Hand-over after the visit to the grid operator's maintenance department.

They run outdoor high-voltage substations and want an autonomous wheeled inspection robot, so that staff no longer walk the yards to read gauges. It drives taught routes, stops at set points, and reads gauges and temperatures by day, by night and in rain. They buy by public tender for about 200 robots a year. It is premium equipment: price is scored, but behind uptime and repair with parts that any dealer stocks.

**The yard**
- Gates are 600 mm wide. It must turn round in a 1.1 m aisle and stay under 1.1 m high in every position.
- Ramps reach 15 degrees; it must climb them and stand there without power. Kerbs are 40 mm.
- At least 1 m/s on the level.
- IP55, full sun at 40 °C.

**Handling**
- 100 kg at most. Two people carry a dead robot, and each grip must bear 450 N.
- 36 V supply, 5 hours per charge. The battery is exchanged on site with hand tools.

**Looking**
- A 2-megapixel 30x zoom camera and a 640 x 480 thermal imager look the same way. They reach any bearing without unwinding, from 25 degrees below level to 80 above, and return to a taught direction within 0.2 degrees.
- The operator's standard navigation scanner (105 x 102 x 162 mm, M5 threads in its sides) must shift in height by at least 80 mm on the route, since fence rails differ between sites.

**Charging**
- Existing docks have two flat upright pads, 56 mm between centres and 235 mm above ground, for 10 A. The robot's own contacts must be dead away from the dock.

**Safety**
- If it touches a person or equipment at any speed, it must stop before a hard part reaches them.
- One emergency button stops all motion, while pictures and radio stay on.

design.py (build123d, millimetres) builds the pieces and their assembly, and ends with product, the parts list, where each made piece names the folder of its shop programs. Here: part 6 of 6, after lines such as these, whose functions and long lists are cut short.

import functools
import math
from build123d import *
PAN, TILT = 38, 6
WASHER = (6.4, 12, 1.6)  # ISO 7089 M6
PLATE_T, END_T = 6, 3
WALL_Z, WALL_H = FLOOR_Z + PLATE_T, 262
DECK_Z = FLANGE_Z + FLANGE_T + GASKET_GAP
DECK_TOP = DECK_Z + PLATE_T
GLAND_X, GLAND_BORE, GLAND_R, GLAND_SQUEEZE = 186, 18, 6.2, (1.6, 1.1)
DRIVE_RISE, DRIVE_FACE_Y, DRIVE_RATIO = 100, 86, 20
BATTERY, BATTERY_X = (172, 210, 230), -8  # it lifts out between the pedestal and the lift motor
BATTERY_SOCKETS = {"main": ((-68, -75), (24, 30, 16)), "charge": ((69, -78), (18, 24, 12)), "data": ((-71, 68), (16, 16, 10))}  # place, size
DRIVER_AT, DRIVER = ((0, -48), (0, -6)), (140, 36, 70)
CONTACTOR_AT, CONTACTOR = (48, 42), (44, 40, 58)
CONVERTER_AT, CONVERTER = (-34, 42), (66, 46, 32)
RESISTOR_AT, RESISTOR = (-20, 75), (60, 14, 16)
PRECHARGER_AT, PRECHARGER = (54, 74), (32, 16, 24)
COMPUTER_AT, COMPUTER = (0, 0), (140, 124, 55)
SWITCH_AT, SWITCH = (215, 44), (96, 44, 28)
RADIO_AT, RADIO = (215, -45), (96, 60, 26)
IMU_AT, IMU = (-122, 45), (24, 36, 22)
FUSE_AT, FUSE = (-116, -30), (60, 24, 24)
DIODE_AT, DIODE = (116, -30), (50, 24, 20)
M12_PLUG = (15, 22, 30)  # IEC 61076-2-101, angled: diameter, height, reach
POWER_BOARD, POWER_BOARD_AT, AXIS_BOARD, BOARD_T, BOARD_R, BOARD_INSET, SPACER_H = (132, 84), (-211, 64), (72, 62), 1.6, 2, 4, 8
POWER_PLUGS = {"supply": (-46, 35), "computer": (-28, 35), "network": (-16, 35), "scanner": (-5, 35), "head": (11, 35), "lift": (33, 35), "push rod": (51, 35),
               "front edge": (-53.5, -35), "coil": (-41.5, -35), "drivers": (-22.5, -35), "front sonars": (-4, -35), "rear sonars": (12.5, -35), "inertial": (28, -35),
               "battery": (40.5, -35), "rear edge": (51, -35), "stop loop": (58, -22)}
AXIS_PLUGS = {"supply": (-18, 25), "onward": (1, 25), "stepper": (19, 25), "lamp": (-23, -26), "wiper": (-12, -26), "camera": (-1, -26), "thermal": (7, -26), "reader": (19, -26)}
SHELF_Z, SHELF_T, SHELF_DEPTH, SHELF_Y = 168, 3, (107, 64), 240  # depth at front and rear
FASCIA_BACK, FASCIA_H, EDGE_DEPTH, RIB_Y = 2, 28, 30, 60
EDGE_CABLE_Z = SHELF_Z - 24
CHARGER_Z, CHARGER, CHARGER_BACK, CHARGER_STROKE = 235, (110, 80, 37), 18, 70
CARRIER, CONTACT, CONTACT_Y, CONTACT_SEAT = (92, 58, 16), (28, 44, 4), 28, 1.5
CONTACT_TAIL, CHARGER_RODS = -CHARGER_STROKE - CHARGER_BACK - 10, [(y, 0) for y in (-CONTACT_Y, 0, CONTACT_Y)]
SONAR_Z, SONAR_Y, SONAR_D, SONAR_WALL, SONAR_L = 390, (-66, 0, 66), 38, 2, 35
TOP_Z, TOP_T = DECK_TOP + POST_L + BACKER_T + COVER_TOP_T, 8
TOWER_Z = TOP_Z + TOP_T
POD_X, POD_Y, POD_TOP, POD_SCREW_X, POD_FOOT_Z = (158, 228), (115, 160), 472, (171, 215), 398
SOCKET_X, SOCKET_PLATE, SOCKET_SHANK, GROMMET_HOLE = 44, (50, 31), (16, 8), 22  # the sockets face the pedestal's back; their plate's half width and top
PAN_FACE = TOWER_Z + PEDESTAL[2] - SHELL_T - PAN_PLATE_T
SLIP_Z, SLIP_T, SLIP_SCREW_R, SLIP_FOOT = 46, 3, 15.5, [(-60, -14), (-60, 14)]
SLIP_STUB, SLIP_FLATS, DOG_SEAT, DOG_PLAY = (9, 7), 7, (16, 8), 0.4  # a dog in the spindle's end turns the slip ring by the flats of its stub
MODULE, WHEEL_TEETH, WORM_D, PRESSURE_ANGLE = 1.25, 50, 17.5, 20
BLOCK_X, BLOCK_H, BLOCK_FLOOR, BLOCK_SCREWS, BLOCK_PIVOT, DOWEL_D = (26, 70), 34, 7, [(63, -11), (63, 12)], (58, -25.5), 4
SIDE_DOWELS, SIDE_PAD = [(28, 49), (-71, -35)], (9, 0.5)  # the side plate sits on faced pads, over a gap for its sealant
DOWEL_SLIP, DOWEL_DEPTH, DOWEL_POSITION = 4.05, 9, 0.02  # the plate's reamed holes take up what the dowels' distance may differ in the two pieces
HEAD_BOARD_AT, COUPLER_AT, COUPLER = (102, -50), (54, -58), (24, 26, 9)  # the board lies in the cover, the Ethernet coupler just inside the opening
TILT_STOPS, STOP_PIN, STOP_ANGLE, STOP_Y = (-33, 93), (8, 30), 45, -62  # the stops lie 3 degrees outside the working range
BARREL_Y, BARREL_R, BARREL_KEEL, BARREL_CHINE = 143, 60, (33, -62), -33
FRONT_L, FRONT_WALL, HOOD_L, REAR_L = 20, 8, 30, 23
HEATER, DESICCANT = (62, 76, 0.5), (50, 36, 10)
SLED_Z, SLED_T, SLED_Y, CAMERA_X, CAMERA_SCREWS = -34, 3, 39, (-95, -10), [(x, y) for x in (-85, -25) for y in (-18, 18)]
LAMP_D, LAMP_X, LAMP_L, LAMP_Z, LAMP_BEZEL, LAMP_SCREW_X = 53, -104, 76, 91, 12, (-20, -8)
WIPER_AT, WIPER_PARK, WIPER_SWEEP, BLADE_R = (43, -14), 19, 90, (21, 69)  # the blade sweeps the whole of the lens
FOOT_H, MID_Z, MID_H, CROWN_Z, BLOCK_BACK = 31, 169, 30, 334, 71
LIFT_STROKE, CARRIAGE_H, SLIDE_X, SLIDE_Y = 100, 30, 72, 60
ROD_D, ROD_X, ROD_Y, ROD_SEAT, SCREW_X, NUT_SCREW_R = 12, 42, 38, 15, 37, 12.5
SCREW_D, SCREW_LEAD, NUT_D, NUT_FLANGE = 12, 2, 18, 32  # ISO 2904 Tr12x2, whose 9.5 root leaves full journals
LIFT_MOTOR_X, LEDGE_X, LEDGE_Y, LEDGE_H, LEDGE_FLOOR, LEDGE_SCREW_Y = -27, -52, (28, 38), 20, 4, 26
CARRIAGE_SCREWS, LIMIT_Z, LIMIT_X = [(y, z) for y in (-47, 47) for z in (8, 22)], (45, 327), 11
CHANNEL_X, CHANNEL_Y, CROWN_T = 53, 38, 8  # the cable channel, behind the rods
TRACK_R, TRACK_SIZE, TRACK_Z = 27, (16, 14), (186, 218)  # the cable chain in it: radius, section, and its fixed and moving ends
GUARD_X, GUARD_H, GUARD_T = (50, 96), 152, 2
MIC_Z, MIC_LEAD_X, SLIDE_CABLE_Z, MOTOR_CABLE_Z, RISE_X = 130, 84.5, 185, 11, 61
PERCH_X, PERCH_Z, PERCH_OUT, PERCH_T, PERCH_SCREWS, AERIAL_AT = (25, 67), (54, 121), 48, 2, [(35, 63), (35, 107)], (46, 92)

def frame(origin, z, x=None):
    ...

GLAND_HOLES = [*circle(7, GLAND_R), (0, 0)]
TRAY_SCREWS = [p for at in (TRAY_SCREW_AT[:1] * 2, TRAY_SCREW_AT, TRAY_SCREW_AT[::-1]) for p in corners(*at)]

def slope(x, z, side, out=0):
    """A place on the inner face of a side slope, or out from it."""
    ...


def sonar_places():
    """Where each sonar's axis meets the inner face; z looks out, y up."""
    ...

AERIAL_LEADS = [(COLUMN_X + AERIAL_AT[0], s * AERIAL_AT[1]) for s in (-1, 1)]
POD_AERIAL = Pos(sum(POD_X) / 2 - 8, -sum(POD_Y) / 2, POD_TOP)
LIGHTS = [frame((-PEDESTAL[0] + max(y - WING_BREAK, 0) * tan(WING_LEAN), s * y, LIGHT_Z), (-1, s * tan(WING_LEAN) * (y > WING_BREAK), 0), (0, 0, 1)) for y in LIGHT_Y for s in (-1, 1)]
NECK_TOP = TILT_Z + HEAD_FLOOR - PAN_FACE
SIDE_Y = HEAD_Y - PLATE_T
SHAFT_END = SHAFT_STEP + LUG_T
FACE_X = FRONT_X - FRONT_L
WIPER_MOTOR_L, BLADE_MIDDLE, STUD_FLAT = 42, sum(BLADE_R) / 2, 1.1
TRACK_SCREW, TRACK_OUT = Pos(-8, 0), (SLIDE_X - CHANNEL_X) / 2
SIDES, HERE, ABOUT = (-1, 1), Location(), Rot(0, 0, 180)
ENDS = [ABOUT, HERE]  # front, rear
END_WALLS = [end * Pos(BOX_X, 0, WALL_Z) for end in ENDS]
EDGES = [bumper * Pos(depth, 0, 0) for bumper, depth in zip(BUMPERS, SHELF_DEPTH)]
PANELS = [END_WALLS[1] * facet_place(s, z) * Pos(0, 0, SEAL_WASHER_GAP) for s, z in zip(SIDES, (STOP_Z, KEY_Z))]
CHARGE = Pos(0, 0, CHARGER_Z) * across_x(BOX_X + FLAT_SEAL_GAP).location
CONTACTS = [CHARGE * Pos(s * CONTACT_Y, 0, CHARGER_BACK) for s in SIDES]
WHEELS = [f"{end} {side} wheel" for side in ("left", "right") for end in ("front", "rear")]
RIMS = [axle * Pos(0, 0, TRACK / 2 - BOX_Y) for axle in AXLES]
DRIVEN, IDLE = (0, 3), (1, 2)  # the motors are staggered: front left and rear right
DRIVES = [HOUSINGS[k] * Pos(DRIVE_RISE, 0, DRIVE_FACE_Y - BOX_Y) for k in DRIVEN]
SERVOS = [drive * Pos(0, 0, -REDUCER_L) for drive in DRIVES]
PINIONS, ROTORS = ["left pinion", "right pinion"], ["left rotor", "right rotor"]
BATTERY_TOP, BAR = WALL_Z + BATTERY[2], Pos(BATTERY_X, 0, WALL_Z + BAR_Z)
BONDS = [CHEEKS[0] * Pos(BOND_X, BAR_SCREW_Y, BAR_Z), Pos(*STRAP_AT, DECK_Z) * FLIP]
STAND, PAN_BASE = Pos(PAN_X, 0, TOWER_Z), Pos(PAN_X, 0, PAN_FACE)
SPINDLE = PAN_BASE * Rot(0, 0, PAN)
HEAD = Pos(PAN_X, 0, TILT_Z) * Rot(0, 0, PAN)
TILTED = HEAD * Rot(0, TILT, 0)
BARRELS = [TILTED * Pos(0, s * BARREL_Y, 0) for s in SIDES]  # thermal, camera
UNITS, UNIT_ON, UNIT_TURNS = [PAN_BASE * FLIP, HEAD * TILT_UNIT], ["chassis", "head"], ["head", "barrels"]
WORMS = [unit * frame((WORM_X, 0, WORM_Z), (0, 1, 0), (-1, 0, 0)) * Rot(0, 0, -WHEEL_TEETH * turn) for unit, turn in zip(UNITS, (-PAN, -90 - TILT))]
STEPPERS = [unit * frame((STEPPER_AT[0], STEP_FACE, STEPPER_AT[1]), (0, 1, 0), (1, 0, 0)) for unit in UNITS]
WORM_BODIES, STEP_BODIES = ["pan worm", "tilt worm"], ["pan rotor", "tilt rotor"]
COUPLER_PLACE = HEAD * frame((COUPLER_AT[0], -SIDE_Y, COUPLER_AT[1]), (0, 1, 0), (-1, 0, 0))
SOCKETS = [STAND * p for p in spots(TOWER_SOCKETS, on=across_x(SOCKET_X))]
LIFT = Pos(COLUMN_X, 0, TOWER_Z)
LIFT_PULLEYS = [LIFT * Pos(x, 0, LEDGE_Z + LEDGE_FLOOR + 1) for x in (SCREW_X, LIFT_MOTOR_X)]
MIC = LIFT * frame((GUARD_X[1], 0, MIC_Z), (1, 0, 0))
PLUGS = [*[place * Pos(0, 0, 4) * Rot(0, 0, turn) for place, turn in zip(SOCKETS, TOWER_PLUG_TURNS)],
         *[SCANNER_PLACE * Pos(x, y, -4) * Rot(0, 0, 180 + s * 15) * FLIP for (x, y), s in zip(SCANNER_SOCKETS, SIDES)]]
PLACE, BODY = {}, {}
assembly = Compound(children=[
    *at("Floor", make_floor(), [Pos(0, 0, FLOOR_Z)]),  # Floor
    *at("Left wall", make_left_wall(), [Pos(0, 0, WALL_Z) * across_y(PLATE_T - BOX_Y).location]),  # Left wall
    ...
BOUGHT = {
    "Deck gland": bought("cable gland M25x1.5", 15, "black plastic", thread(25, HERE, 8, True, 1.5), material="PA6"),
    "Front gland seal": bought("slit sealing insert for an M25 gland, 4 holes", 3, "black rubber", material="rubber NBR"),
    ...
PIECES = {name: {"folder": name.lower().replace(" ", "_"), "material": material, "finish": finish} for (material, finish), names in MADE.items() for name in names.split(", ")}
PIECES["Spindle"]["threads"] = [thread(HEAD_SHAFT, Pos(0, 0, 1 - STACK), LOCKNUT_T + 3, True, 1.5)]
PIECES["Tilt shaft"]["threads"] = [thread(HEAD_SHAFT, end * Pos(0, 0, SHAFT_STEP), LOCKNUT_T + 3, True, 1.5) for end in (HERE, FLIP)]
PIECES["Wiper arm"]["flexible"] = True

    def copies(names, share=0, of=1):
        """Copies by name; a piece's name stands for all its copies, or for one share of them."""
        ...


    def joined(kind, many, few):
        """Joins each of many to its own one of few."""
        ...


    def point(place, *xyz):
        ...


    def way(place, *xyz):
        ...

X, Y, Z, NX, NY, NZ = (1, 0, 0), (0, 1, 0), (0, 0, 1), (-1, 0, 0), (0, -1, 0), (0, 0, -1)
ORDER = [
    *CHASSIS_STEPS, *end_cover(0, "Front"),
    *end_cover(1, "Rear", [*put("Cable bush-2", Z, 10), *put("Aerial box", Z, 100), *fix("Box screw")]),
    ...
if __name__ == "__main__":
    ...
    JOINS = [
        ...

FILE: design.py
        *joined("press", "Block pivot", "Pan plate, Side plate"), *joined("press", "Side dowel", "Tilt housing"), *joined("press", "Stop pin", "Tilt shaft"),
        *joined("press", "Bush", "Carriage"), *joined("press", "Guide rod", "Lift foot"),
        *joined("press", "Clinch nut", "Battery cheek, Lid rail-1, Lid rail-1, Lid rail-2, Lid rail-2, Battery cheek-1"), *joined("press", "Bumper nut", "Front wall, Rear wall"),
        *joined("press", "Housing nut", "Left wall, Right wall"), *joined("press", "Perch nut", "Column"),
        *joined("press", "Cable bush", "Column, Left backer-2"), *joined("press", "Tower grommet", "Front plate"), *joined("press", "Lead bush, Tower bush", "Rear plate"), *joined("press", "Slide bush", "Slide"),
        *joined("press", "Front gland seal, Rear gland seal", "Deck gland")]  # squeezed by the glands' cap nuts

    def hinge(name, base, moves, place, axis=Z, **more):
        return {"name": name, "type": "hinge", "on": base, "moves": moves, "at": point(place, 0, 0, 0), "axis": way(place, *axis), **more}

    def rolling(place):
        """Wheels, pinions and rotors turn forward about -y."""
        return frame(place.position, NY)

    JOINTS = [
        *[hinge(name, "chassis", name, rolling(place)) for name, place in zip(WHEELS + PINIONS + ROTORS, RIMS + DRIVES + DRIVES)],
        hinge("pan", "chassis", "head", PAN_BASE),
        hinge("tilt", "head", "barrels", HEAD, Y, range=[stop - TILT for stop in TILT_STOPS]),
        *[hinge(name, base, name, place) for name, base, place in zip(WORM_BODIES + STEP_BODIES, 2 * UNIT_ON, WORMS + STEPPERS)],
        hinge("wiper", "barrels", "wiper", wiper, NZ, range=[0, WIPER_SWEEP]),
        {"name": "lift", "type": "slide", "on": "chassis", "moves": "slide", "at": point(LIFT, SCREW_X, 0, FOOT_H), "axis": Z, "range": [0, LIFT_STROKE]},
        hinge("lead screw", "chassis", "lead screw", LIFT_PULLEYS[0]), hinge("lift rotor", "chassis", "lift rotor", LIFT_PULLEYS[1]),
        {"name": "contact", "type": "slide", "on": "chassis", "moves": "contact", "at": point(CHARGE, 0, 0, 0), "axis": X, "range": [0, CHARGER_STROKE]}]
    COUPLES = [
        *[{"follows": PINIONS[k], "drive": WHEELS[w], "between": [f"Pinion-{k + 1}", f"Sprocket-{k + 5}"], "belt": f"Drive chain-{k + 1}"} for k, w in enumerate(DRIVEN)],
        *[{"follows": WHEELS[i], "drive": WHEELS[w], "between": [f"Sprocket-{i + 1}", f"Sprocket-{w + 1}"], "belt": f"Side chain-{k + 1}"} for k, (i, w) in enumerate(zip(IDLE, DRIVEN))],
        *[{"follows": ROTORS[k], "drive": PINIONS[k], "ratio": DRIVE_RATIO, "between": [f"Reducer input-{k + 1}", f"Reducer output-{k + 1}"], "unit": True} for k in range(2)],
        *[{"follows": WORM_BODIES[k], "drive": axis, "ratio": WHEEL_TEETH, "between": [f"Worm-{k + 1}", f"Worm wheel-{k + 1}"]} for k, axis in enumerate(("pan", "tilt"))],
        *[{"follows": STEP_BODIES[k], "drive": WORM_BODIES[k], "between": [f"Small pulley-{k + 1}", f"Pulley-{k + 1}"], "belt": f"Head belt-{k + 1}"} for k in range(2)],
        {"follows": "lead screw", "drive": "lift", "ratio": -360 / SCREW_LEAD, "between": ["Lead screw-1", "Lead nut-1"], "unit": True},
        {"follows": "lift rotor", "drive": "lead screw", "between": ["Pulley-4", "Pulley-3"], "belt": "Lift belt-1"}]
    # Each wheel drive serves both wheels of its side: 1.27 N m through 40:1, its driver limited to 28 A and 1 m/s. Pan and tilt: 0.2 N m at 1000 rpm through 100:1.
    # Lift: 0.72 N m at 600 rpm on a 2 mm lead. The worms (4 degrees of lead), the lead screw and the push rod hold by themselves.
    DRIVE_LIST = [
        *[{"joint": WHEELS[w], "by": [f"Servo-{k + 1}", f"Servo rotor-{k + 1}"], "rated": 45, "peak": 85, "speed": 382, "brake": True} for k, w in enumerate(DRIVEN)],
        *[{"joint": axis, "by": [f"Stepper-{k + 1}", f"Stepper rotor-{k + 1}"], "rated": 8, "peak": 14, "speed": speed} for k, (axis, speed) in enumerate((("pan", 60), ("tilt", 30)))],
        {"joint": "lift", "by": ["Lift motor-1", "Lift motor shaft-1"], "rated": 400, "peak": 800, "speed": 20},
        {"joint": "contact", "by": ["Push rod case-1", "Push rod-1"], "rated": 100, "peak": 100, "speed": 10},
        {"joint": "wiper", "by": ["Wiper motor-1", "Wiper shaft-1"], "rated": 0.3, "peak": 0.5, "speed": 180}]

    # ==================================================================== wiring
    #
    # Rails
    #   36 V, 30 A (56 A peak): battery > 60 A fuse > contactor > both servo drivers, 10 and 6 mm2. The precharger across the contactor fills the drivers'
    #       capacitors through 47 ohm (0.9 A), and feeds the contactor's coil only when they stand within 2 V of the battery.
    #   24 V, 12 A: battery > 10 A fuse > current-limited converter, which the key switch turns on and off > power board, and from there by a self-resetting
    #       fuse each: computer; switch and, over its Ethernet cable, radio; scanner; the logic, cameras and heaters of the pan board, slip ring and tilt board.
    #   24 V motor rail, 8 A: from the power board's two stop relays and its soft start, by a self-resetting fuse each, to the steppers and wiper (3 A), the
    #       lift (4 A), the push rod (1.1 A), and the wheel drivers' enable inputs and brake switches (1.1 A).
    #   12 V, 3 A and 5 V, 0.5 A: made on each board, current-limited. Power board: each chain of sonars by its own self-resetting fuse; inertial unit.
    #       Axis boards: cameras and, from each camera's plug, its window heater; lamp, lights; encoders.
    #   Charging, 10 A: dock contacts > ideal diode and 15 A fuse > the battery's charging socket. The diode keeps the bare contacts dead. The battery's BMS
    #       tells its charge, current and temperature over CAN, and so whether the contacts have made.
    #   Battery minus is bonded to the hull by 10 mm2, on a screw of its own, and a braid goes on to the deck. Nothing aboard is above the full battery's 44 V.
    # Drives
    #   Pan and tilt steppers: the driver on their axis board (RS-485), which also reads the absolute encoder on the output (RS-422).
    #   Lift: driver in the motor (CAN), which slows down at either limit switch, a contactless sensor that sees a carriage 14 and 7 mm before its
    #       stop. Push rod: bridge on the power board. Wiper: bridge on the tilt board, which reads its angle sensor. Both axis boards are alike; the pan
    #       board's camera and wiper plugs stay free.
    # Stop circuit
    #   The stop button lies in series with the precharger, the contactor's coil and the coils of both stop relays. When it opens, all seven drives lose
    #   their supply, and the spring brakes close at once, with no program in between. The computer and the cameras stay on.
    #   The relays are force-guided and lie in series. Their break contacts and the contactor's mirror contact are read back: one weld bars the next start.
    #   The front safety edge opens the drivers' forward inhibit input, the rear one the reverse input: the robot brakes, and can only back away.
    #   In a turn one side runs backwards, so for its first second a touch of either edge opens both inputs.
    #   The sonars' cones cover the edge's height from 0.3 m ahead of it. An echo within 1.2 m slows the robot to 0.15 m/s until it has passed that place;
    #   it also docks at that speed, and keeps to it if a sonar is silent. It then stops in 8 mm on the level, 12 mm down 15 degrees and 18 mm down 20, with
    #   4 mm to switch and 10 ms of delay; the edge gives 20 mm, and stands 28 mm before the shelf. The edge alone does not stop it from full speed.
    #   The drivers hold the robot to 1 m/s ahead and 0.15 m/s backwards; the computer, with the inertial unit, holds it to 0.6 m/s downhill and 0.27 rad/s in a turn. It drives only with the head facing ahead.
    # Sensors
    #   Cameras and scanner: Ethernet to the switch, and from there to the computer and the radio. Microphone: USB to the computer.
    #   Head, front sonars and rear sonars: an RS-485 line each, with its own transceiver, termination and bias. These lines and CAN have a TVS array at a plug of each board.
    # Plugs
    #   Every lead ends in a keyed plug, and no two on the power board are alike; the stop loop's is of a family of its own. Gland seals and bushes are slit.
    #   The head unplugs at three M12 sockets just behind the pedestal's back, the scanner at its own two. Above the slip ring each lead is broken behind the
    #   rear cover, at the tilt board or the coupler. There the Ethernet plugs are 7 x 4, and pass dog, spindle and tilt shaft one after another; the other
    #   leads go through with bare crimps, and take their housings afterwards. The three blade fuses pull out into the battery hatch.
    #   The head's power socket (IEC 61076-2-101, A-coded, 2 A a way): 1 logic 24 V, 2 and 3 motor rail, 4 to 6 return, 7 and 8 RS-485.
    # Moisture
    #   The hull breathes through a membrane in the deck and drains through both trays. The head has a membrane in its floor, which serves the barrels through
    #   the tilt shaft and the pedestal through the spindle. Each window has a heater on its bezel, and each barrel a desiccant pack in its rear cap.
    # Heat
    #   Nothing has a fan. The computer, the converter, the drivers and the resistor are bolted on the belly trays, which lie in the shade and are screwed to
    #   the floor: their 60 W leave through the hull's metal, not through the air round the battery. With 110 W of sun on one wall, its 0.8 m2 stand some
    #   16 K above the air in a light breeze (13 W/m2 K), and 7 K in the shade.

    def via(place, *points, body="chassis"):
        return [(body, (place * Pos(*p)).position, None) for p in points]

    def straight(place, a, b, body="chassis"):
        a, b = (place * Pos(*a)).position, (place * Pos(*b)).position
        return [(body, p, (b - a).normalized()) for p in (a, b)]

    def back(stations):
        return [(body, p, w and -w) for body, p, w in stations[::-1]]

    def cable(d, *runs, finish="black rubber"):
        """A cable through runs of points; between its straights it curves freely."""
        stations = [s for run in runs for s in run]
        pulls = [(b[1] - a[1]) / (b[1] - a[1]).length ** 2 for a, b in zip(stations, stations[1:])]
        ways = [s[2] or (a + b).normalized() for s, a, b in zip(stations, [pulls[0], *pulls], [*pulls, pulls[-1]])]
        return {"d": d, "finish": finish, "through": [[s[0], [round(v, 2) for v in s[1]], [round(v, 3) for v in w]] for s, w in zip(stations, ways)]}

    def run(*points):
        return via(HERE, *points)

    def socket(place, size, count, k, y=0, x=0):
        """Leaves the k-th socket on top of a unit."""
        x += size[0] * ((k + 0.5) / count - 0.5)
        return straight(place, (x, y, size[2] + 6), (x, y, size[2] + 12))

    def stud(place, size, count, k, y=0):
        x = size[0] * ((k + 0.5) / count - 0.5)
        return straight(place, (x, y, size[2] + 8), (x, 1.5 * y, size[2] + 14))

    def cell(name, x=0, y=0):
        """Leaves the angled plug on one of the battery's sockets."""
        (u, v), size = BATTERY_SOCKETS[name]
        return run((BATTERY_X + u + x, v + y, BATTERY_TOP + size[2]))

    def main_lead(y):
        """Leaves the front of the battery's main plug."""
        (u, v), size = BATTERY_SOCKETS["main"]
        return straight(Pos(BATTERY_X + u - size[0] / 2, v + y, BATTERY_TOP + size[2] / 2), (0, 0, 0), (-1, 0, 0))

    def lug(k, x):
        return via(BONDS[k], (x * WASHER[1] / 2, 0, WASHER[2]))

    def power_plug(name):
        return straight(PLACE["Power board-1"], (*POWER_PLUGS[name], BOARD_T), (*POWER_PLUGS[name], 14))

    def axis_plug(k, name, x=0):
        u, v = AXIS_PLUGS[name]
        return straight(PLACE[f"Axis board-{k + 1}"], (u + x, v, BOARD_T), (u + x, v, 9), UNIT_ON[k])

    def gland(end, k):
        """Up through a deck gland."""
        return straight(ENDS[end] * Pos(GLAND_X, 0) * Pos(*GLAND_HOLES[k]), (0, 0, DECK_Z - 4), (0, 0, DECK_TOP + 27))

    def trunk(side, k):
        """Rearward along a side wall, past the battery."""
        y, z = side * (117 + 7 * (k % 4)), 310 - 7 * (k // 4)
        return straight(HERE, (-105, y, z), (105, y, z))

    def tower(k, hole, *points):
        """Up through the front deck gland and the grommet above it, into the back of a socket."""
        return gland(0, hole)[:1] + straight(PLACE["Tower grommet-1"] * Pos(*GLAND_HOLES[hole]), (0, 0, -TOP_T), (0, 0, 1)) + via(STAND, *points) + straight(SOCKETS[k], *[(0, 0, -SOCKET_SHANK[1] - z) for z in (1, 0)])

    def coupler(k, end):
        """Leaves the Ethernet coupler downward or upward."""
        width, length, height = COUPLER
        return straight(COUPLER_PLACE, *[(SIDES[k] * width / 4, end * (length / 2 + y), height / 2) for y in (-3, 2)], "head")

    def plug(k):
        d, height, reach = M12_PLUG
        return straight(PLUGS[k], *[(reach - d / 2 + x, 0, height - 7) for x in (0, 1)], BODY[f"Plug-{k + 1}"])

    def column(y, x=RISE_X):
        """Up into the column's cable channel."""
        return straight(LIFT, (x, y, -10), (x, y, -6))

    def track(x=0, past=0):
        """Through the cable chain, from its fixed end to the one on the slide; its bend rolls up by half the lift's travel."""
        x, (fixed, moving) = x + CHANNEL_X + TRACK_OUT, (z + 10 for z in TRACK_Z)
        bend = LIFT * Pos(x, 0, moving + LIFT_STROKE / 2)
        arc = [straight(bend * Rot(turn, 0, 0), (0, TRACK_R, 0), (0, TRACK_R, 1))[0] for turn in (0, 60, 120, 180)]
        return [straight(LIFT, (x, TRACK_R, fixed - past), (x, TRACK_R, moving))[0], *arc, straight(LIFT, (x, -TRACK_R, moving + 1), (x, -TRACK_R, moving - past), "slide")[1]]

    def head(*points):
        return via(HEAD, *points, body="head")

    def tilt_bore(side, x, z, y):
        """Into the tilt shaft's slot at y, and out of its end into a barrel."""
        return via(TILTED, (13, y, z), body="barrels") + straight(TILTED, (x, y + side * 17, z), (x, side * (SHAFT_END - 1), z), "barrels")

    def in_barrel(k, *points):
        return via(BARRELS[k], *points, body="barrels")

    def slack(k):
        """A service loop between the tilt board and the shaft's slot."""
        return head((72, -2 - 8 * k, -36), (56, -20 - 5 * k, -60), (38, -28 - 4 * k, -44), (29, -30 - 3 * k, -12))

    def neck(x, y):
        """From the slip ring's rotor up the spindle."""
        return straight(SPINDLE, (x, y, SLIP_STUB[1] - SLIP_Z - SLIP_T), (x, y, NECK_TOP + 8), "head")

    def edge_lead(end):
        return straight(END_WALLS[end], *[(x, 0, EDGE_CABLE_Z - WALL_Z) for x in (-8, 18)]) + straight(EDGES[end], *[(x, 0, -SHELF_T - FASCIA_H / 2) for x in (-12, -FASCIA_BACK)])

    def sonar(end, k, lean=0):
        return via(ENDS[end] * sonar_places()[k], (lean, 0, -SONAR_L - 6), (2.5 * lean, 0, -SONAR_L - 13))

    RED, BLUE_WIRE, ORANGE, GREY, GREEN, YELLOW = (f"{colour} rubber" for colour in ("red", "blue", "orange", "grey", "green", "yellow"))
    DRIVERS = [PLACE["Servo driver-1"], PLACE["Servo driver-2"]]
    FUSE_PLACE, DIODE_PLACE, RELAY, PRECHARGE, CONVERT, DUMP, PC, HUB, WIRELESS = (
        PLACE[f"{name}-1"] for name in ("Main fuse", "Dock diode", "Contactor", "Precharger", "Converter", "Brake resistor", "Computer", "Network switch", "Radio"))
    RING_END, CAMERA_BACK, LAMP_WAY = PAN_FACE - TOWER_Z - SLIP_Z - SLIP_T - 34, CAMERA_X[1] + 8, LAMP_X + LAMP_L - 20
    HEATER_X = FACE_X + FRONT_WALL + 2 + HEATER[2]
    CABLES = [
        # 36 V
        cable(6.5, main_lead(-9), run((-139, -115, 309), (-121, -114, 257), (-101, -54, 277)), back(stud(FUSE_PLACE, FUSE, 3, 0)), finish=RED),
        cable(6.5, stud(FUSE_PLACE, FUSE, 3, 2), run((-142, 22, 225)), back(stud(RELAY, CONTACTOR, 2, 0)), finish=RED),
        cable(5, stud(RELAY, CONTACTOR, 2, 1, -1), run((-127, -20, 194)), back(socket(DRIVERS[0], DRIVER, 4, 3, 3, 7)), finish=RED),
        cable(5, stud(RELAY, CONTACTOR, 2, 1, 1), run((-123, 50, 235)), back(socket(DRIVERS[1], DRIVER, 4, 3, 3, 7)), finish=RED),
        cable(5, main_lead(-2), run((-128, -59, 290)), back(socket(DRIVERS[0], DRIVER, 4, 3, -3))),
        cable(5, main_lead(4), run((-130, -40, 260)), back(socket(DRIVERS[1], DRIVER, 4, 3, -3))),
        cable(3, stud(FUSE_PLACE, FUSE, 3, 1), run((-156, 5, 227), (-209, 30, 176)), back(socket(CONVERT, CONVERTER, 2, 0, y=3)), finish=RED),
        cable(3, main_lead(10), run((-117, -50, 297), (-130, 11, 220), (-197, 30, 175)), back(socket(CONVERT, CONVERTER, 2, 0, y=-3))),
        cable(4, straight(DUMP, *[(10, 0, RESISTOR[2] + z) for z in (0, 4)]), run((-196, 40, 162), (-173, -22, 198)), back(socket(DRIVERS[0], DRIVER, 4, 3, 3, -8)), finish=GREY),
        cable(4, straight(DUMP, *[(22, 0, RESISTOR[2] + z) for z in (0, 4)]), run((-161, 20, 190)), back(socket(DRIVERS[1], DRIVER, 4, 3, 3, -8)), finish=GREY),
        # bond to the hull, and a flat braid on to the deck
        cable(6.5, cell("main"), run((-44, -66, 369), (-16, -94, 376), (-26, -123, 351)), lug(0, -1), finish=GREEN),
        cable(2, lug(0, 1), run((-86, -115, 338)), lug(1, 1), finish="copper"),
        # dock; the loop behind each rod gives it its stroke
        cable(4, via(CONTACTS[0], (0, 3.5, CONTACT_TAIL - 1), (0, 12, CONTACT_TAIL - 1), body="contact"), run((254, -CONTACT_Y, 288), (202, -26, 320), (173, -23, 305)), back(stud(DIODE_PLACE, DIODE, 2, 1)), finish=RED),
        cable(4, stud(DIODE_PLACE, DIODE, 2, 0), run((113, -60, 306), (108, -83, 315), (81, -90, 342)), cell("charge", 0, -5), finish=RED),
        cable(4, via(CONTACTS[1], (0, 3.5, CONTACT_TAIL - 1), (0, 12, CONTACT_TAIL - 1), body="contact"), run((254, CONTACT_Y, 288), (190, 17, 322), (116, -7, 331), (74, -51, 344)), cell("charge", 0, 5)),
        cable(3, cell("data"), run((-93, 70, 338), (-151, 87, 319)), back(power_plug("battery")), finish=BLUE_WIRE),
        # wheel servos
        cable(8, socket(DRIVERS[0], DRIVER, 4, 0), run((-260, -14, 242), (-258, 34, 290), (-239, 57, 305)), via(SERVOS[0], (55, 16, -80), (42, 0, -91)), finish=ORANGE),
        cable(5, socket(DRIVERS[0], DRIVER, 4, 1), run((-238, -5, 221), (-262, 44, 250), (-250, 108, 291)), via(SERVOS[0], (48, 19, -121), (38, 0, -124)), finish=GREY),
        cable(8, socket(DRIVERS[1], DRIVER, 4, 2), run((-161, -16, 211), (-141, -64, 256)), straight(HERE, (-80, -134, 296), (70, -134, 296)), run((106, -133, 306), (127, -121, 310)), via(SERVOS[1], (54, -9, -104), (42, 0, -91)), finish=ORANGE),
        cable(5, socket(DRIVERS[1], DRIVER, 4, 1), run((-156, -24, 206), (-122, -95, 267)), straight(HERE, (-84, -123, 290), (96, -123, 290)), run((129, -124, 294)), via(SERVOS[1], (42, -9, -124), (38, 0, -124)), finish=GREY),
        cable(3, power_plug("drivers"), run((-252, 63, 282), (-261, 32, 248)), back(socket(DRIVERS[1], DRIVER, 4, 0, y=3)), finish=BLUE_WIRE),
        cable(3, socket(DRIVERS[1], DRIVER, 4, 0, y=-3), run((-211, -29, 189)), back(socket(DRIVERS[0], DRIVER, 4, 2)), finish=BLUE_WIRE),
        # 24 V and signals in the chassis
        cable(6, socket(CONVERT, CONVERTER, 2, 1, y=-2), run((-235, 34, 232)), back(power_plug("supply")), finish=RED),
        cable(4, power_plug("computer"), run((-186, 71, 307), (-153, 95, 308)), trunk(1, 0), run((198, 83, 292), (213, 31, 221)), back(socket(PC, COMPUTER, 4, 2))),
        cable(4, power_plug("network"), run((-199, 55, 314), (-168, 84, 323)), trunk(1, 1), run((139, 121, 296)), back(socket(HUB, SWITCH, 4, 0))),
        cable(4, socket(HUB, SWITCH, 4, 3, y=3), run((256, -2, 295)), back(socket(WIRELESS, RADIO, 4, 3)), finish=BLUE_WIRE),
        cable(4, socket(HUB, SWITCH, 4, 3, y=-3), run((249, 39, 239)), back(socket(PC, COMPUTER, 4, 3)), finish=BLUE_WIRE),
        cable(3, power_plug("inertial"), run((-164, 77, 310)), back(socket(PLACE["Inertial unit-1"], IMU, 1, 0))),
        cable(3, power_plug("push rod"), run((-153, 79, 314), (-139, 108, 311)), trunk(1, 4), run((173, 103, 300), (198, 40, 270)), via(CHARGE, (24, 23, -103), (8, 10, -100))),
        # key switch, stop button, safety edges; precharger, and on to the contactor's coil, mirror contact and studs
        cable(3, socket(CONVERT, CONVERTER, 2, 1, y=4), run((-193, 64, 176), (-164, 92, 223), (-136, 123, 276)), trunk(1, 7), run((185, 118, 296), (216, 109, 293)), via(PANELS[1], (1, -12, -50), (0, -4, -42))),
        cable(3, power_plug("stop loop"), run((-136, 120, 310)), trunk(1, 3), run((171, 98, 310), (205, 52, 300), (240, -49, 278)), via(PANELS[0], (3, -12, -58), (0, -4, -42)), finish=YELLOW),
        cable(4, power_plug("rear edge"), run((-148, 110, 301)), trunk(1, 8), run((206, 95, 282), (273, 53, 190), (278, 6, 149)), edge_lead(1)),
        cable(4, power_plug("front edge"), run((-271, 64, 257), (-276, 7, 151)), edge_lead(0)),
        cable(3, power_plug("coil"), run((-231, 91, 242), (-186, 82, 164)), back(socket(PRECHARGE, PRECHARGER, 2, 0, 3, -2))),
        cable(2.5, socket(PRECHARGE, PRECHARGER, 2, 0, 3, 2), straight(RELAY, *[(0, CONTACTOR[1] / 2 + y, 49) for y in (1, 0)])),
        *[cable(2, socket(PRECHARGE, PRECHARGER, 2, 1, x=3 * s), via(RELAY, (7 + 10 * s, 27, 56), (11 * s, 12, 62), (11 * s, 4, 62)), finish=RED) for s in SIDES],

        # sonars
        cable(3, power_plug("front sonars"), run((-206, 49, 321)), gland(0, 0), run((-200, 0, 405), (-208, 0, 407)), back(sonar(0, 2))),
        cable(3, power_plug("rear sonars"), run((-155, 119, 318)), trunk(1, 2), run((161, 78, 318), (196, 16, 318)), gland(1, 0), run((202, 5, 408), (212, 6, 408)), back(sonar(1, 2))),
        *[cable(2, sonar(end, k, 2), back(sonar(end, k + 1, -2))) for end in range(2) for k in range(4)],
        # up to the pedestal's sockets
        cable(5, power_plug("head"), run((-160, 26, 286), (-164, -24, 291), (-180, -19, 319)), tower(2, 5, (-2, 11, 16), (5, 19, 22))),
        cable(3.5, socket(HUB, SWITCH, 4, 1, y=-3), run((171, 85, 299)), back(trunk(1, 5)), run((-148, 71, 304), (-169, 10, 323)), tower(0, 2), finish=BLUE_WIRE),
        cable(3.5, socket(HUB, SWITCH, 4, 1, y=3), run((126, 128, 302)), back(trunk(1, 6)), run((-154, 69, 305), (-164, 42, 315)), tower(1, 3), finish=BLUE_WIRE),
        # pedestal
        cable(5, plug(2), via(STAND, (41, 47, 70), (5, 48, 52), (-17, 41, 20), (-34, 0, 28), (-25, 17, 70)), back(axis_plug(0, "supply"))),
        cable(3.5, plug(0), via(STAND, (52, -54, 53), (23, -50, 40), (15, -38, 27), (6, -25, 20)), straight(STAND, *[(-1, -6, RING_END - z) for z in (6, 0)]), finish=BLUE_WIRE),
        cable(3.5, plug(1), via(STAND, (43, -38, 38), (26, -35, 36), (16, -28, 27), (9, -14, 24)), straight(STAND, *[(6, 0, RING_END - z) for z in (4, 0)]), finish=BLUE_WIRE),
        cable(3, axis_plug(0, "onward"), via(STAND, (-9, 28, 60), (-18, 39, 31), (-11, 27, 11)), straight(STAND, *[(-3, 3, RING_END - z) for z in (2, 0)])),
        cable(3, axis_plug(0, "stepper"), via(STAND, (13, 24, 59), (28, 23, 41)), via(STEPPERS[0], (-7, -22, -53), (0, -18, -55))),
        cable(2.5, axis_plug(0, "reader"), via(STAND, (-4, 30, 72)), via(UNITS[0], (-27, -26, 18), (-30, -15, 4))),
        cable(2.5, axis_plug(0, "lamp", x=-1), via(STAND, (-39, 14, 39), (-39, -2, 52), (-41, -34, 74)), via(STAND * LIGHTS[0], (-1, 10, -23), (0, 0, -14))),
        cable(2.5, axis_plug(0, "lamp", x=1), via(STAND, (-26, 31, 45), (-31, 34, 59), (-40, 44, 73)), via(STAND * LIGHTS[1], (-1, -8, -23), (0, 0, -14))),
        *[cable(2.5, via(STAND * LIGHTS[k], (4, 0, -14), (6, 0, -21)), via(STAND * LIGHTS[k + 2], (0, 0, -28), (0, 0, -14))) for k in range(2)],
        # head; the loops let the rear cover be drawn off before its board is unplugged
        cable(3, neck(2.2, 0), head((6, -12, -84), (24, -40, -80), (54, -42, -78), (74, -22, -75)), back(axis_plug(1, "supply"))),
        cable(3, axis_plug(1, "stepper"), head((74, 25, -78), (52, 38, -92), (30, 26, -94), (14, 6, -82), (-11, 0, -75)), via(STEPPERS[1], (24, -4, -50), (18, 0, -55), body="head")),
        cable(2.5, axis_plug(1, "reader"), head((70, 19, -22), (52, 12, -4), (40, 26, 18), (30, 52, 28), (15, 66, 30))),
        cable(2.5, neck(-1.5, -2), head((2, -18, -88), (30, -44, -96), (52, -60, -92)), back(coupler(0, -1)), finish=BLUE_WIRE),
        cable(2.5, neck(-1.5, 2), head((-4, -16, -84), (18, -48, -92), (40, -61, -89)), back(coupler(1, -1)), finish=BLUE_WIRE),
        cable(2.5, coupler(0, 1), head((52, -50, -18), (32, -28, -5)), tilt_bore(-1, 2, -2.5, -31), in_barrel(0, (18, 11, -3), (31, -1, -4), (12, -22, -4), (CAMERA_BACK, -4, -4)), finish=BLUE_WIRE),
        cable(2.5, coupler(1, 1), head((44, -55, -22), (30, -44, -8)), tilt_bore(1, 2, -2.5, -35), in_barrel(1, (14, -12, -9), (30, 2, -10), (13, 17, 6), (CAMERA_BACK, 4, -4)), finish=BLUE_WIRE),
        cable(2.5, axis_plug(1, "thermal"), slack(0), tilt_bore(-1, 2, 2.5, -31), in_barrel(0, (13, 13, -1), (30, -1, 0), (11, -20, 9), (CAMERA_BACK, -4, 4))),
        cable(2.5, axis_plug(1, "camera"), slack(1), tilt_bore(1, 2, 2.5, -30), in_barrel(1, (13, -13, 3), (32, 1, 4), (14, 24, 4), (CAMERA_BACK, 4, 4))),
        cable(2.5, axis_plug(1, "lamp"), slack(3), tilt_bore(1, -2.5, 2, -26),
              in_barrel(1, (-2, -9, 22), (-8, -5, 33), (-42, 0, 44), (LAMP_WAY, 0, BARREL_R - 6), (LAMP_WAY, 0, BARREL_R))),
        cable(2.5, axis_plug(1, "wiper"), slack(2), tilt_bore(1, -2.5, -2, -26),
              in_barrel(1, (3, 0, -5), (0, 19, -8), (-29, 37, -12), (FACE_X + FRONT_WALL + WIPER_MOTOR_L + 4, *WIPER_AT), (FACE_X + FRONT_WALL + WIPER_MOTOR_L, *WIPER_AT))),
        *[cable(2, in_barrel(k, (CAMERA_BACK, 7 * s, 7), (10, 10 * s, 16), (6, 14 * s, 33), (-20, 16 * s, 37), (-95, 16 * s, 35), (HEATER_X + 4, 16 * s, 31), (HEATER_X, 16 * s, 31))) for k, s in enumerate(SIDES)],
        # column: the scanner's two leads run in the cable chain
        cable(TRACK_SIZE[1], track(), finish="black plastic"),  # the chain itself
        cable(4, power_plug("scanner"), run((-185, -21, 306), (-158, -68, 306)), trunk(-1, 0), run((145, -74, 319), (180, -27, 316)), gland(1, 6), column(-6, RISE_X + 3), via(LIFT, (RISE_X + 3, -4, 60)), track(2.5, 10),
              via(LIFT, (61, -23, 202), (62, -12, 191), (70, -5, 186), body="slide"), back(plug(3))),
        cable(4, socket(HUB, SWITCH, 4, 2), run((205, 16, 299)), gland(1, 1), column(6, RISE_X + 3), via(LIFT, (RISE_X, 8, 60)), track(-2.5, 10),
              via(LIFT, (56, -21, 193), (59, -9, 186), (SLIDE_X, 2, SLIDE_CABLE_Z), body="slide"), back(plug(4)), finish=BLUE_WIRE),
        cable(2.5, socket(PC, COMPUTER, 4, 1), run((184, 1, 216), (183, 1, 310)), gland(1, 7), straight(LIFT, *[(MIC_LEAD_X, 0, z) for z in (-TOP_T - 2, 8)]),
              via(LIFT, (MIC_LEAD_X - 3, 0, 100), (82, 0, 118)), via(MIC, (0, 0, -GUARD_T - 4))),
        cable(5, power_plug("lift"), run((-160, -36, 307), (-149, -76, 314)), trunk(-1, 1), run((149, -61, 313), (166, -19, 324)), gland(1, 3), column(0, RISE_X - 1),
              via(LIFT, (46, -1, 14), (26, -1, 16), (-2, 0, 14), (LIFT_MOTOR_X + 7, 0, 32))),
        cable(2, via(LIFT, (LIMIT_X, -4, LIMIT_Z[0] - 6), (LIMIT_X + 1, -2.5, 30), (LIMIT_X + 1, -2.5, 20), (5, -3, 13.5), (-4, -3, 13.5), (LIFT_MOTOR_X + 15, -6, 22), (LIFT_MOTOR_X + 15, -6, 32))),
        cable(2, via(LIFT, (LIMIT_X, 13, LIMIT_Z[1]), (LIMIT_X, 18, LIMIT_Z[1] - 8), (LIMIT_X, 28, MID_Z + MID_H + 8), (LIMIT_X, 28, MID_Z - 8), (LIMIT_X, 34, 61), (LIMIT_X + 1, 18, 39), (LIMIT_X + 1, 5, 34.5), (LIMIT_X + 1, 2.5, 31),
                     (LIMIT_X + 1, 2.5, 19), (8, 4, 13.5), (-7, 4, 13.5), (LIFT_MOTOR_X + 15, 6, 22), (LIFT_MOTOR_X + 15, 6, 32))),
        # aerials
        *[cable(2.5, socket(WIRELESS, RADIO, 4, k), run((180 + 9 * k, -23 + 16 * k, 307 + 3 * k)), gland(1, 4 - 2 * k), run((173, s * 20, 409), (180, s * 66, 399)),
                straight(HERE, *[(*AERIAL_LEADS[k], z) for z in (TOP_Z - 9, TOWER_Z + PERCH_Z[1] - 10)])) for k, s in enumerate(SIDES)],
        cable(2.5, socket(WIRELESS, RADIO, 4, 2), run((196, -16, 316)), gland(1, 5), run((178, -57, 404), (178, -73, 399), (186, -104, 390)),
              via(slope(sum(POD_X) / 2, POD_FOOT_Z, -1), (0, 0, -8), (0, 0, 5), (-1, 3, 13)), via(POD_AERIAL, (4, -3, -34), (0, 0, -10)))]

    product = {
        "name": "Substation inspection robot",
        "yearly": 200,
        "pieces": {**PIECES, **BOUGHT},
        "bodies": {body: [c for c in BODY if BODY[c] == body] for body in dict.fromkeys(BODY.values())},
        "joins": JOINS,
        "joints": JOINTS,
        "stops": [{"joint": "lift", "at": 0, "between": ["Carriage-1", "Lift foot-1"]}, {"joint": "lift", "at": LIFT_STROKE, "between": ["Carriage-2", "Lift crown-1"]},
                  {"joint": "contact", "at": 0, "between": ["Contact carrier-1", "Charger box-1"]},
                  *[{"joint": "tilt", "at": stop - TILT, "between": ["Stop pin-1", "Tilt housing-1"]} for stop in TILT_STOPS]],
        "bends": [["Wiper blade-1", "Camera window-1"], *[[strip, "Slide-1"] for strip in copies("Side strip, Top strip")]],
        "couples": COUPLES,
        "drives": DRIVE_LIST,
        "tools": [{"on": "Camera window-1", "at": point(faces[1], 0, 0, 0), "payload_kg": 0}],  # it carries nothing but its own sensors
        "rolls": {"along": NX, "wheels": [[name, f"Tyre-{k + 1}"] for k, name in enumerate(WHEELS)]},
        "cables": CABLES,
        "order": ORDER,
        # Each piece's two dowel holes are reamed in one set-up, and measured.
        "tolerances": {piece: {"features": [{"at": [x, y, z], "d": d, "size": "H7", "position": DOWEL_POSITION} for x, z in SIDE_DOWELS]}
                       for piece, y, d in (("Tilt housing", SIDE_Y - DOWEL_DEPTH / 2, DOWEL_D), ("Side plate", SIDE_Y + PLATE_T / 2, DOWEL_SLIP))},
        "show": [
            {"move": {"roll": 600, "pan": -PAN, "tilt": -TILT, "lift": LIFT_STROKE}, "seconds": 2},
            {"light": True, "move": {"pan": -130, "tilt": 50}, "seconds": 1.5},
            {"move": {"wiper": WIPER_SWEEP}, "seconds": 0.5},
            {"move": {"wiper": 0, "pan": 60, "tilt": -30}, "seconds": 1.5},
            {"move": {"roll": 0, "pan": 0, "tilt": 0, "lift": 0}, "seconds": 2},
            {"move": {"contact": CHARGER_STROKE}, "seconds": 1}],
        "spec": {"grams": 82000, "volts": 36, "ip": 55, "run_hours": 5, "hot": {heater: 45 for heater in copies("Window heater")},
                 "loads": [{"on": "Handle-1", "newtons": 450, "way": Z}]},  # two people carry it, by one handle in each hand
    }
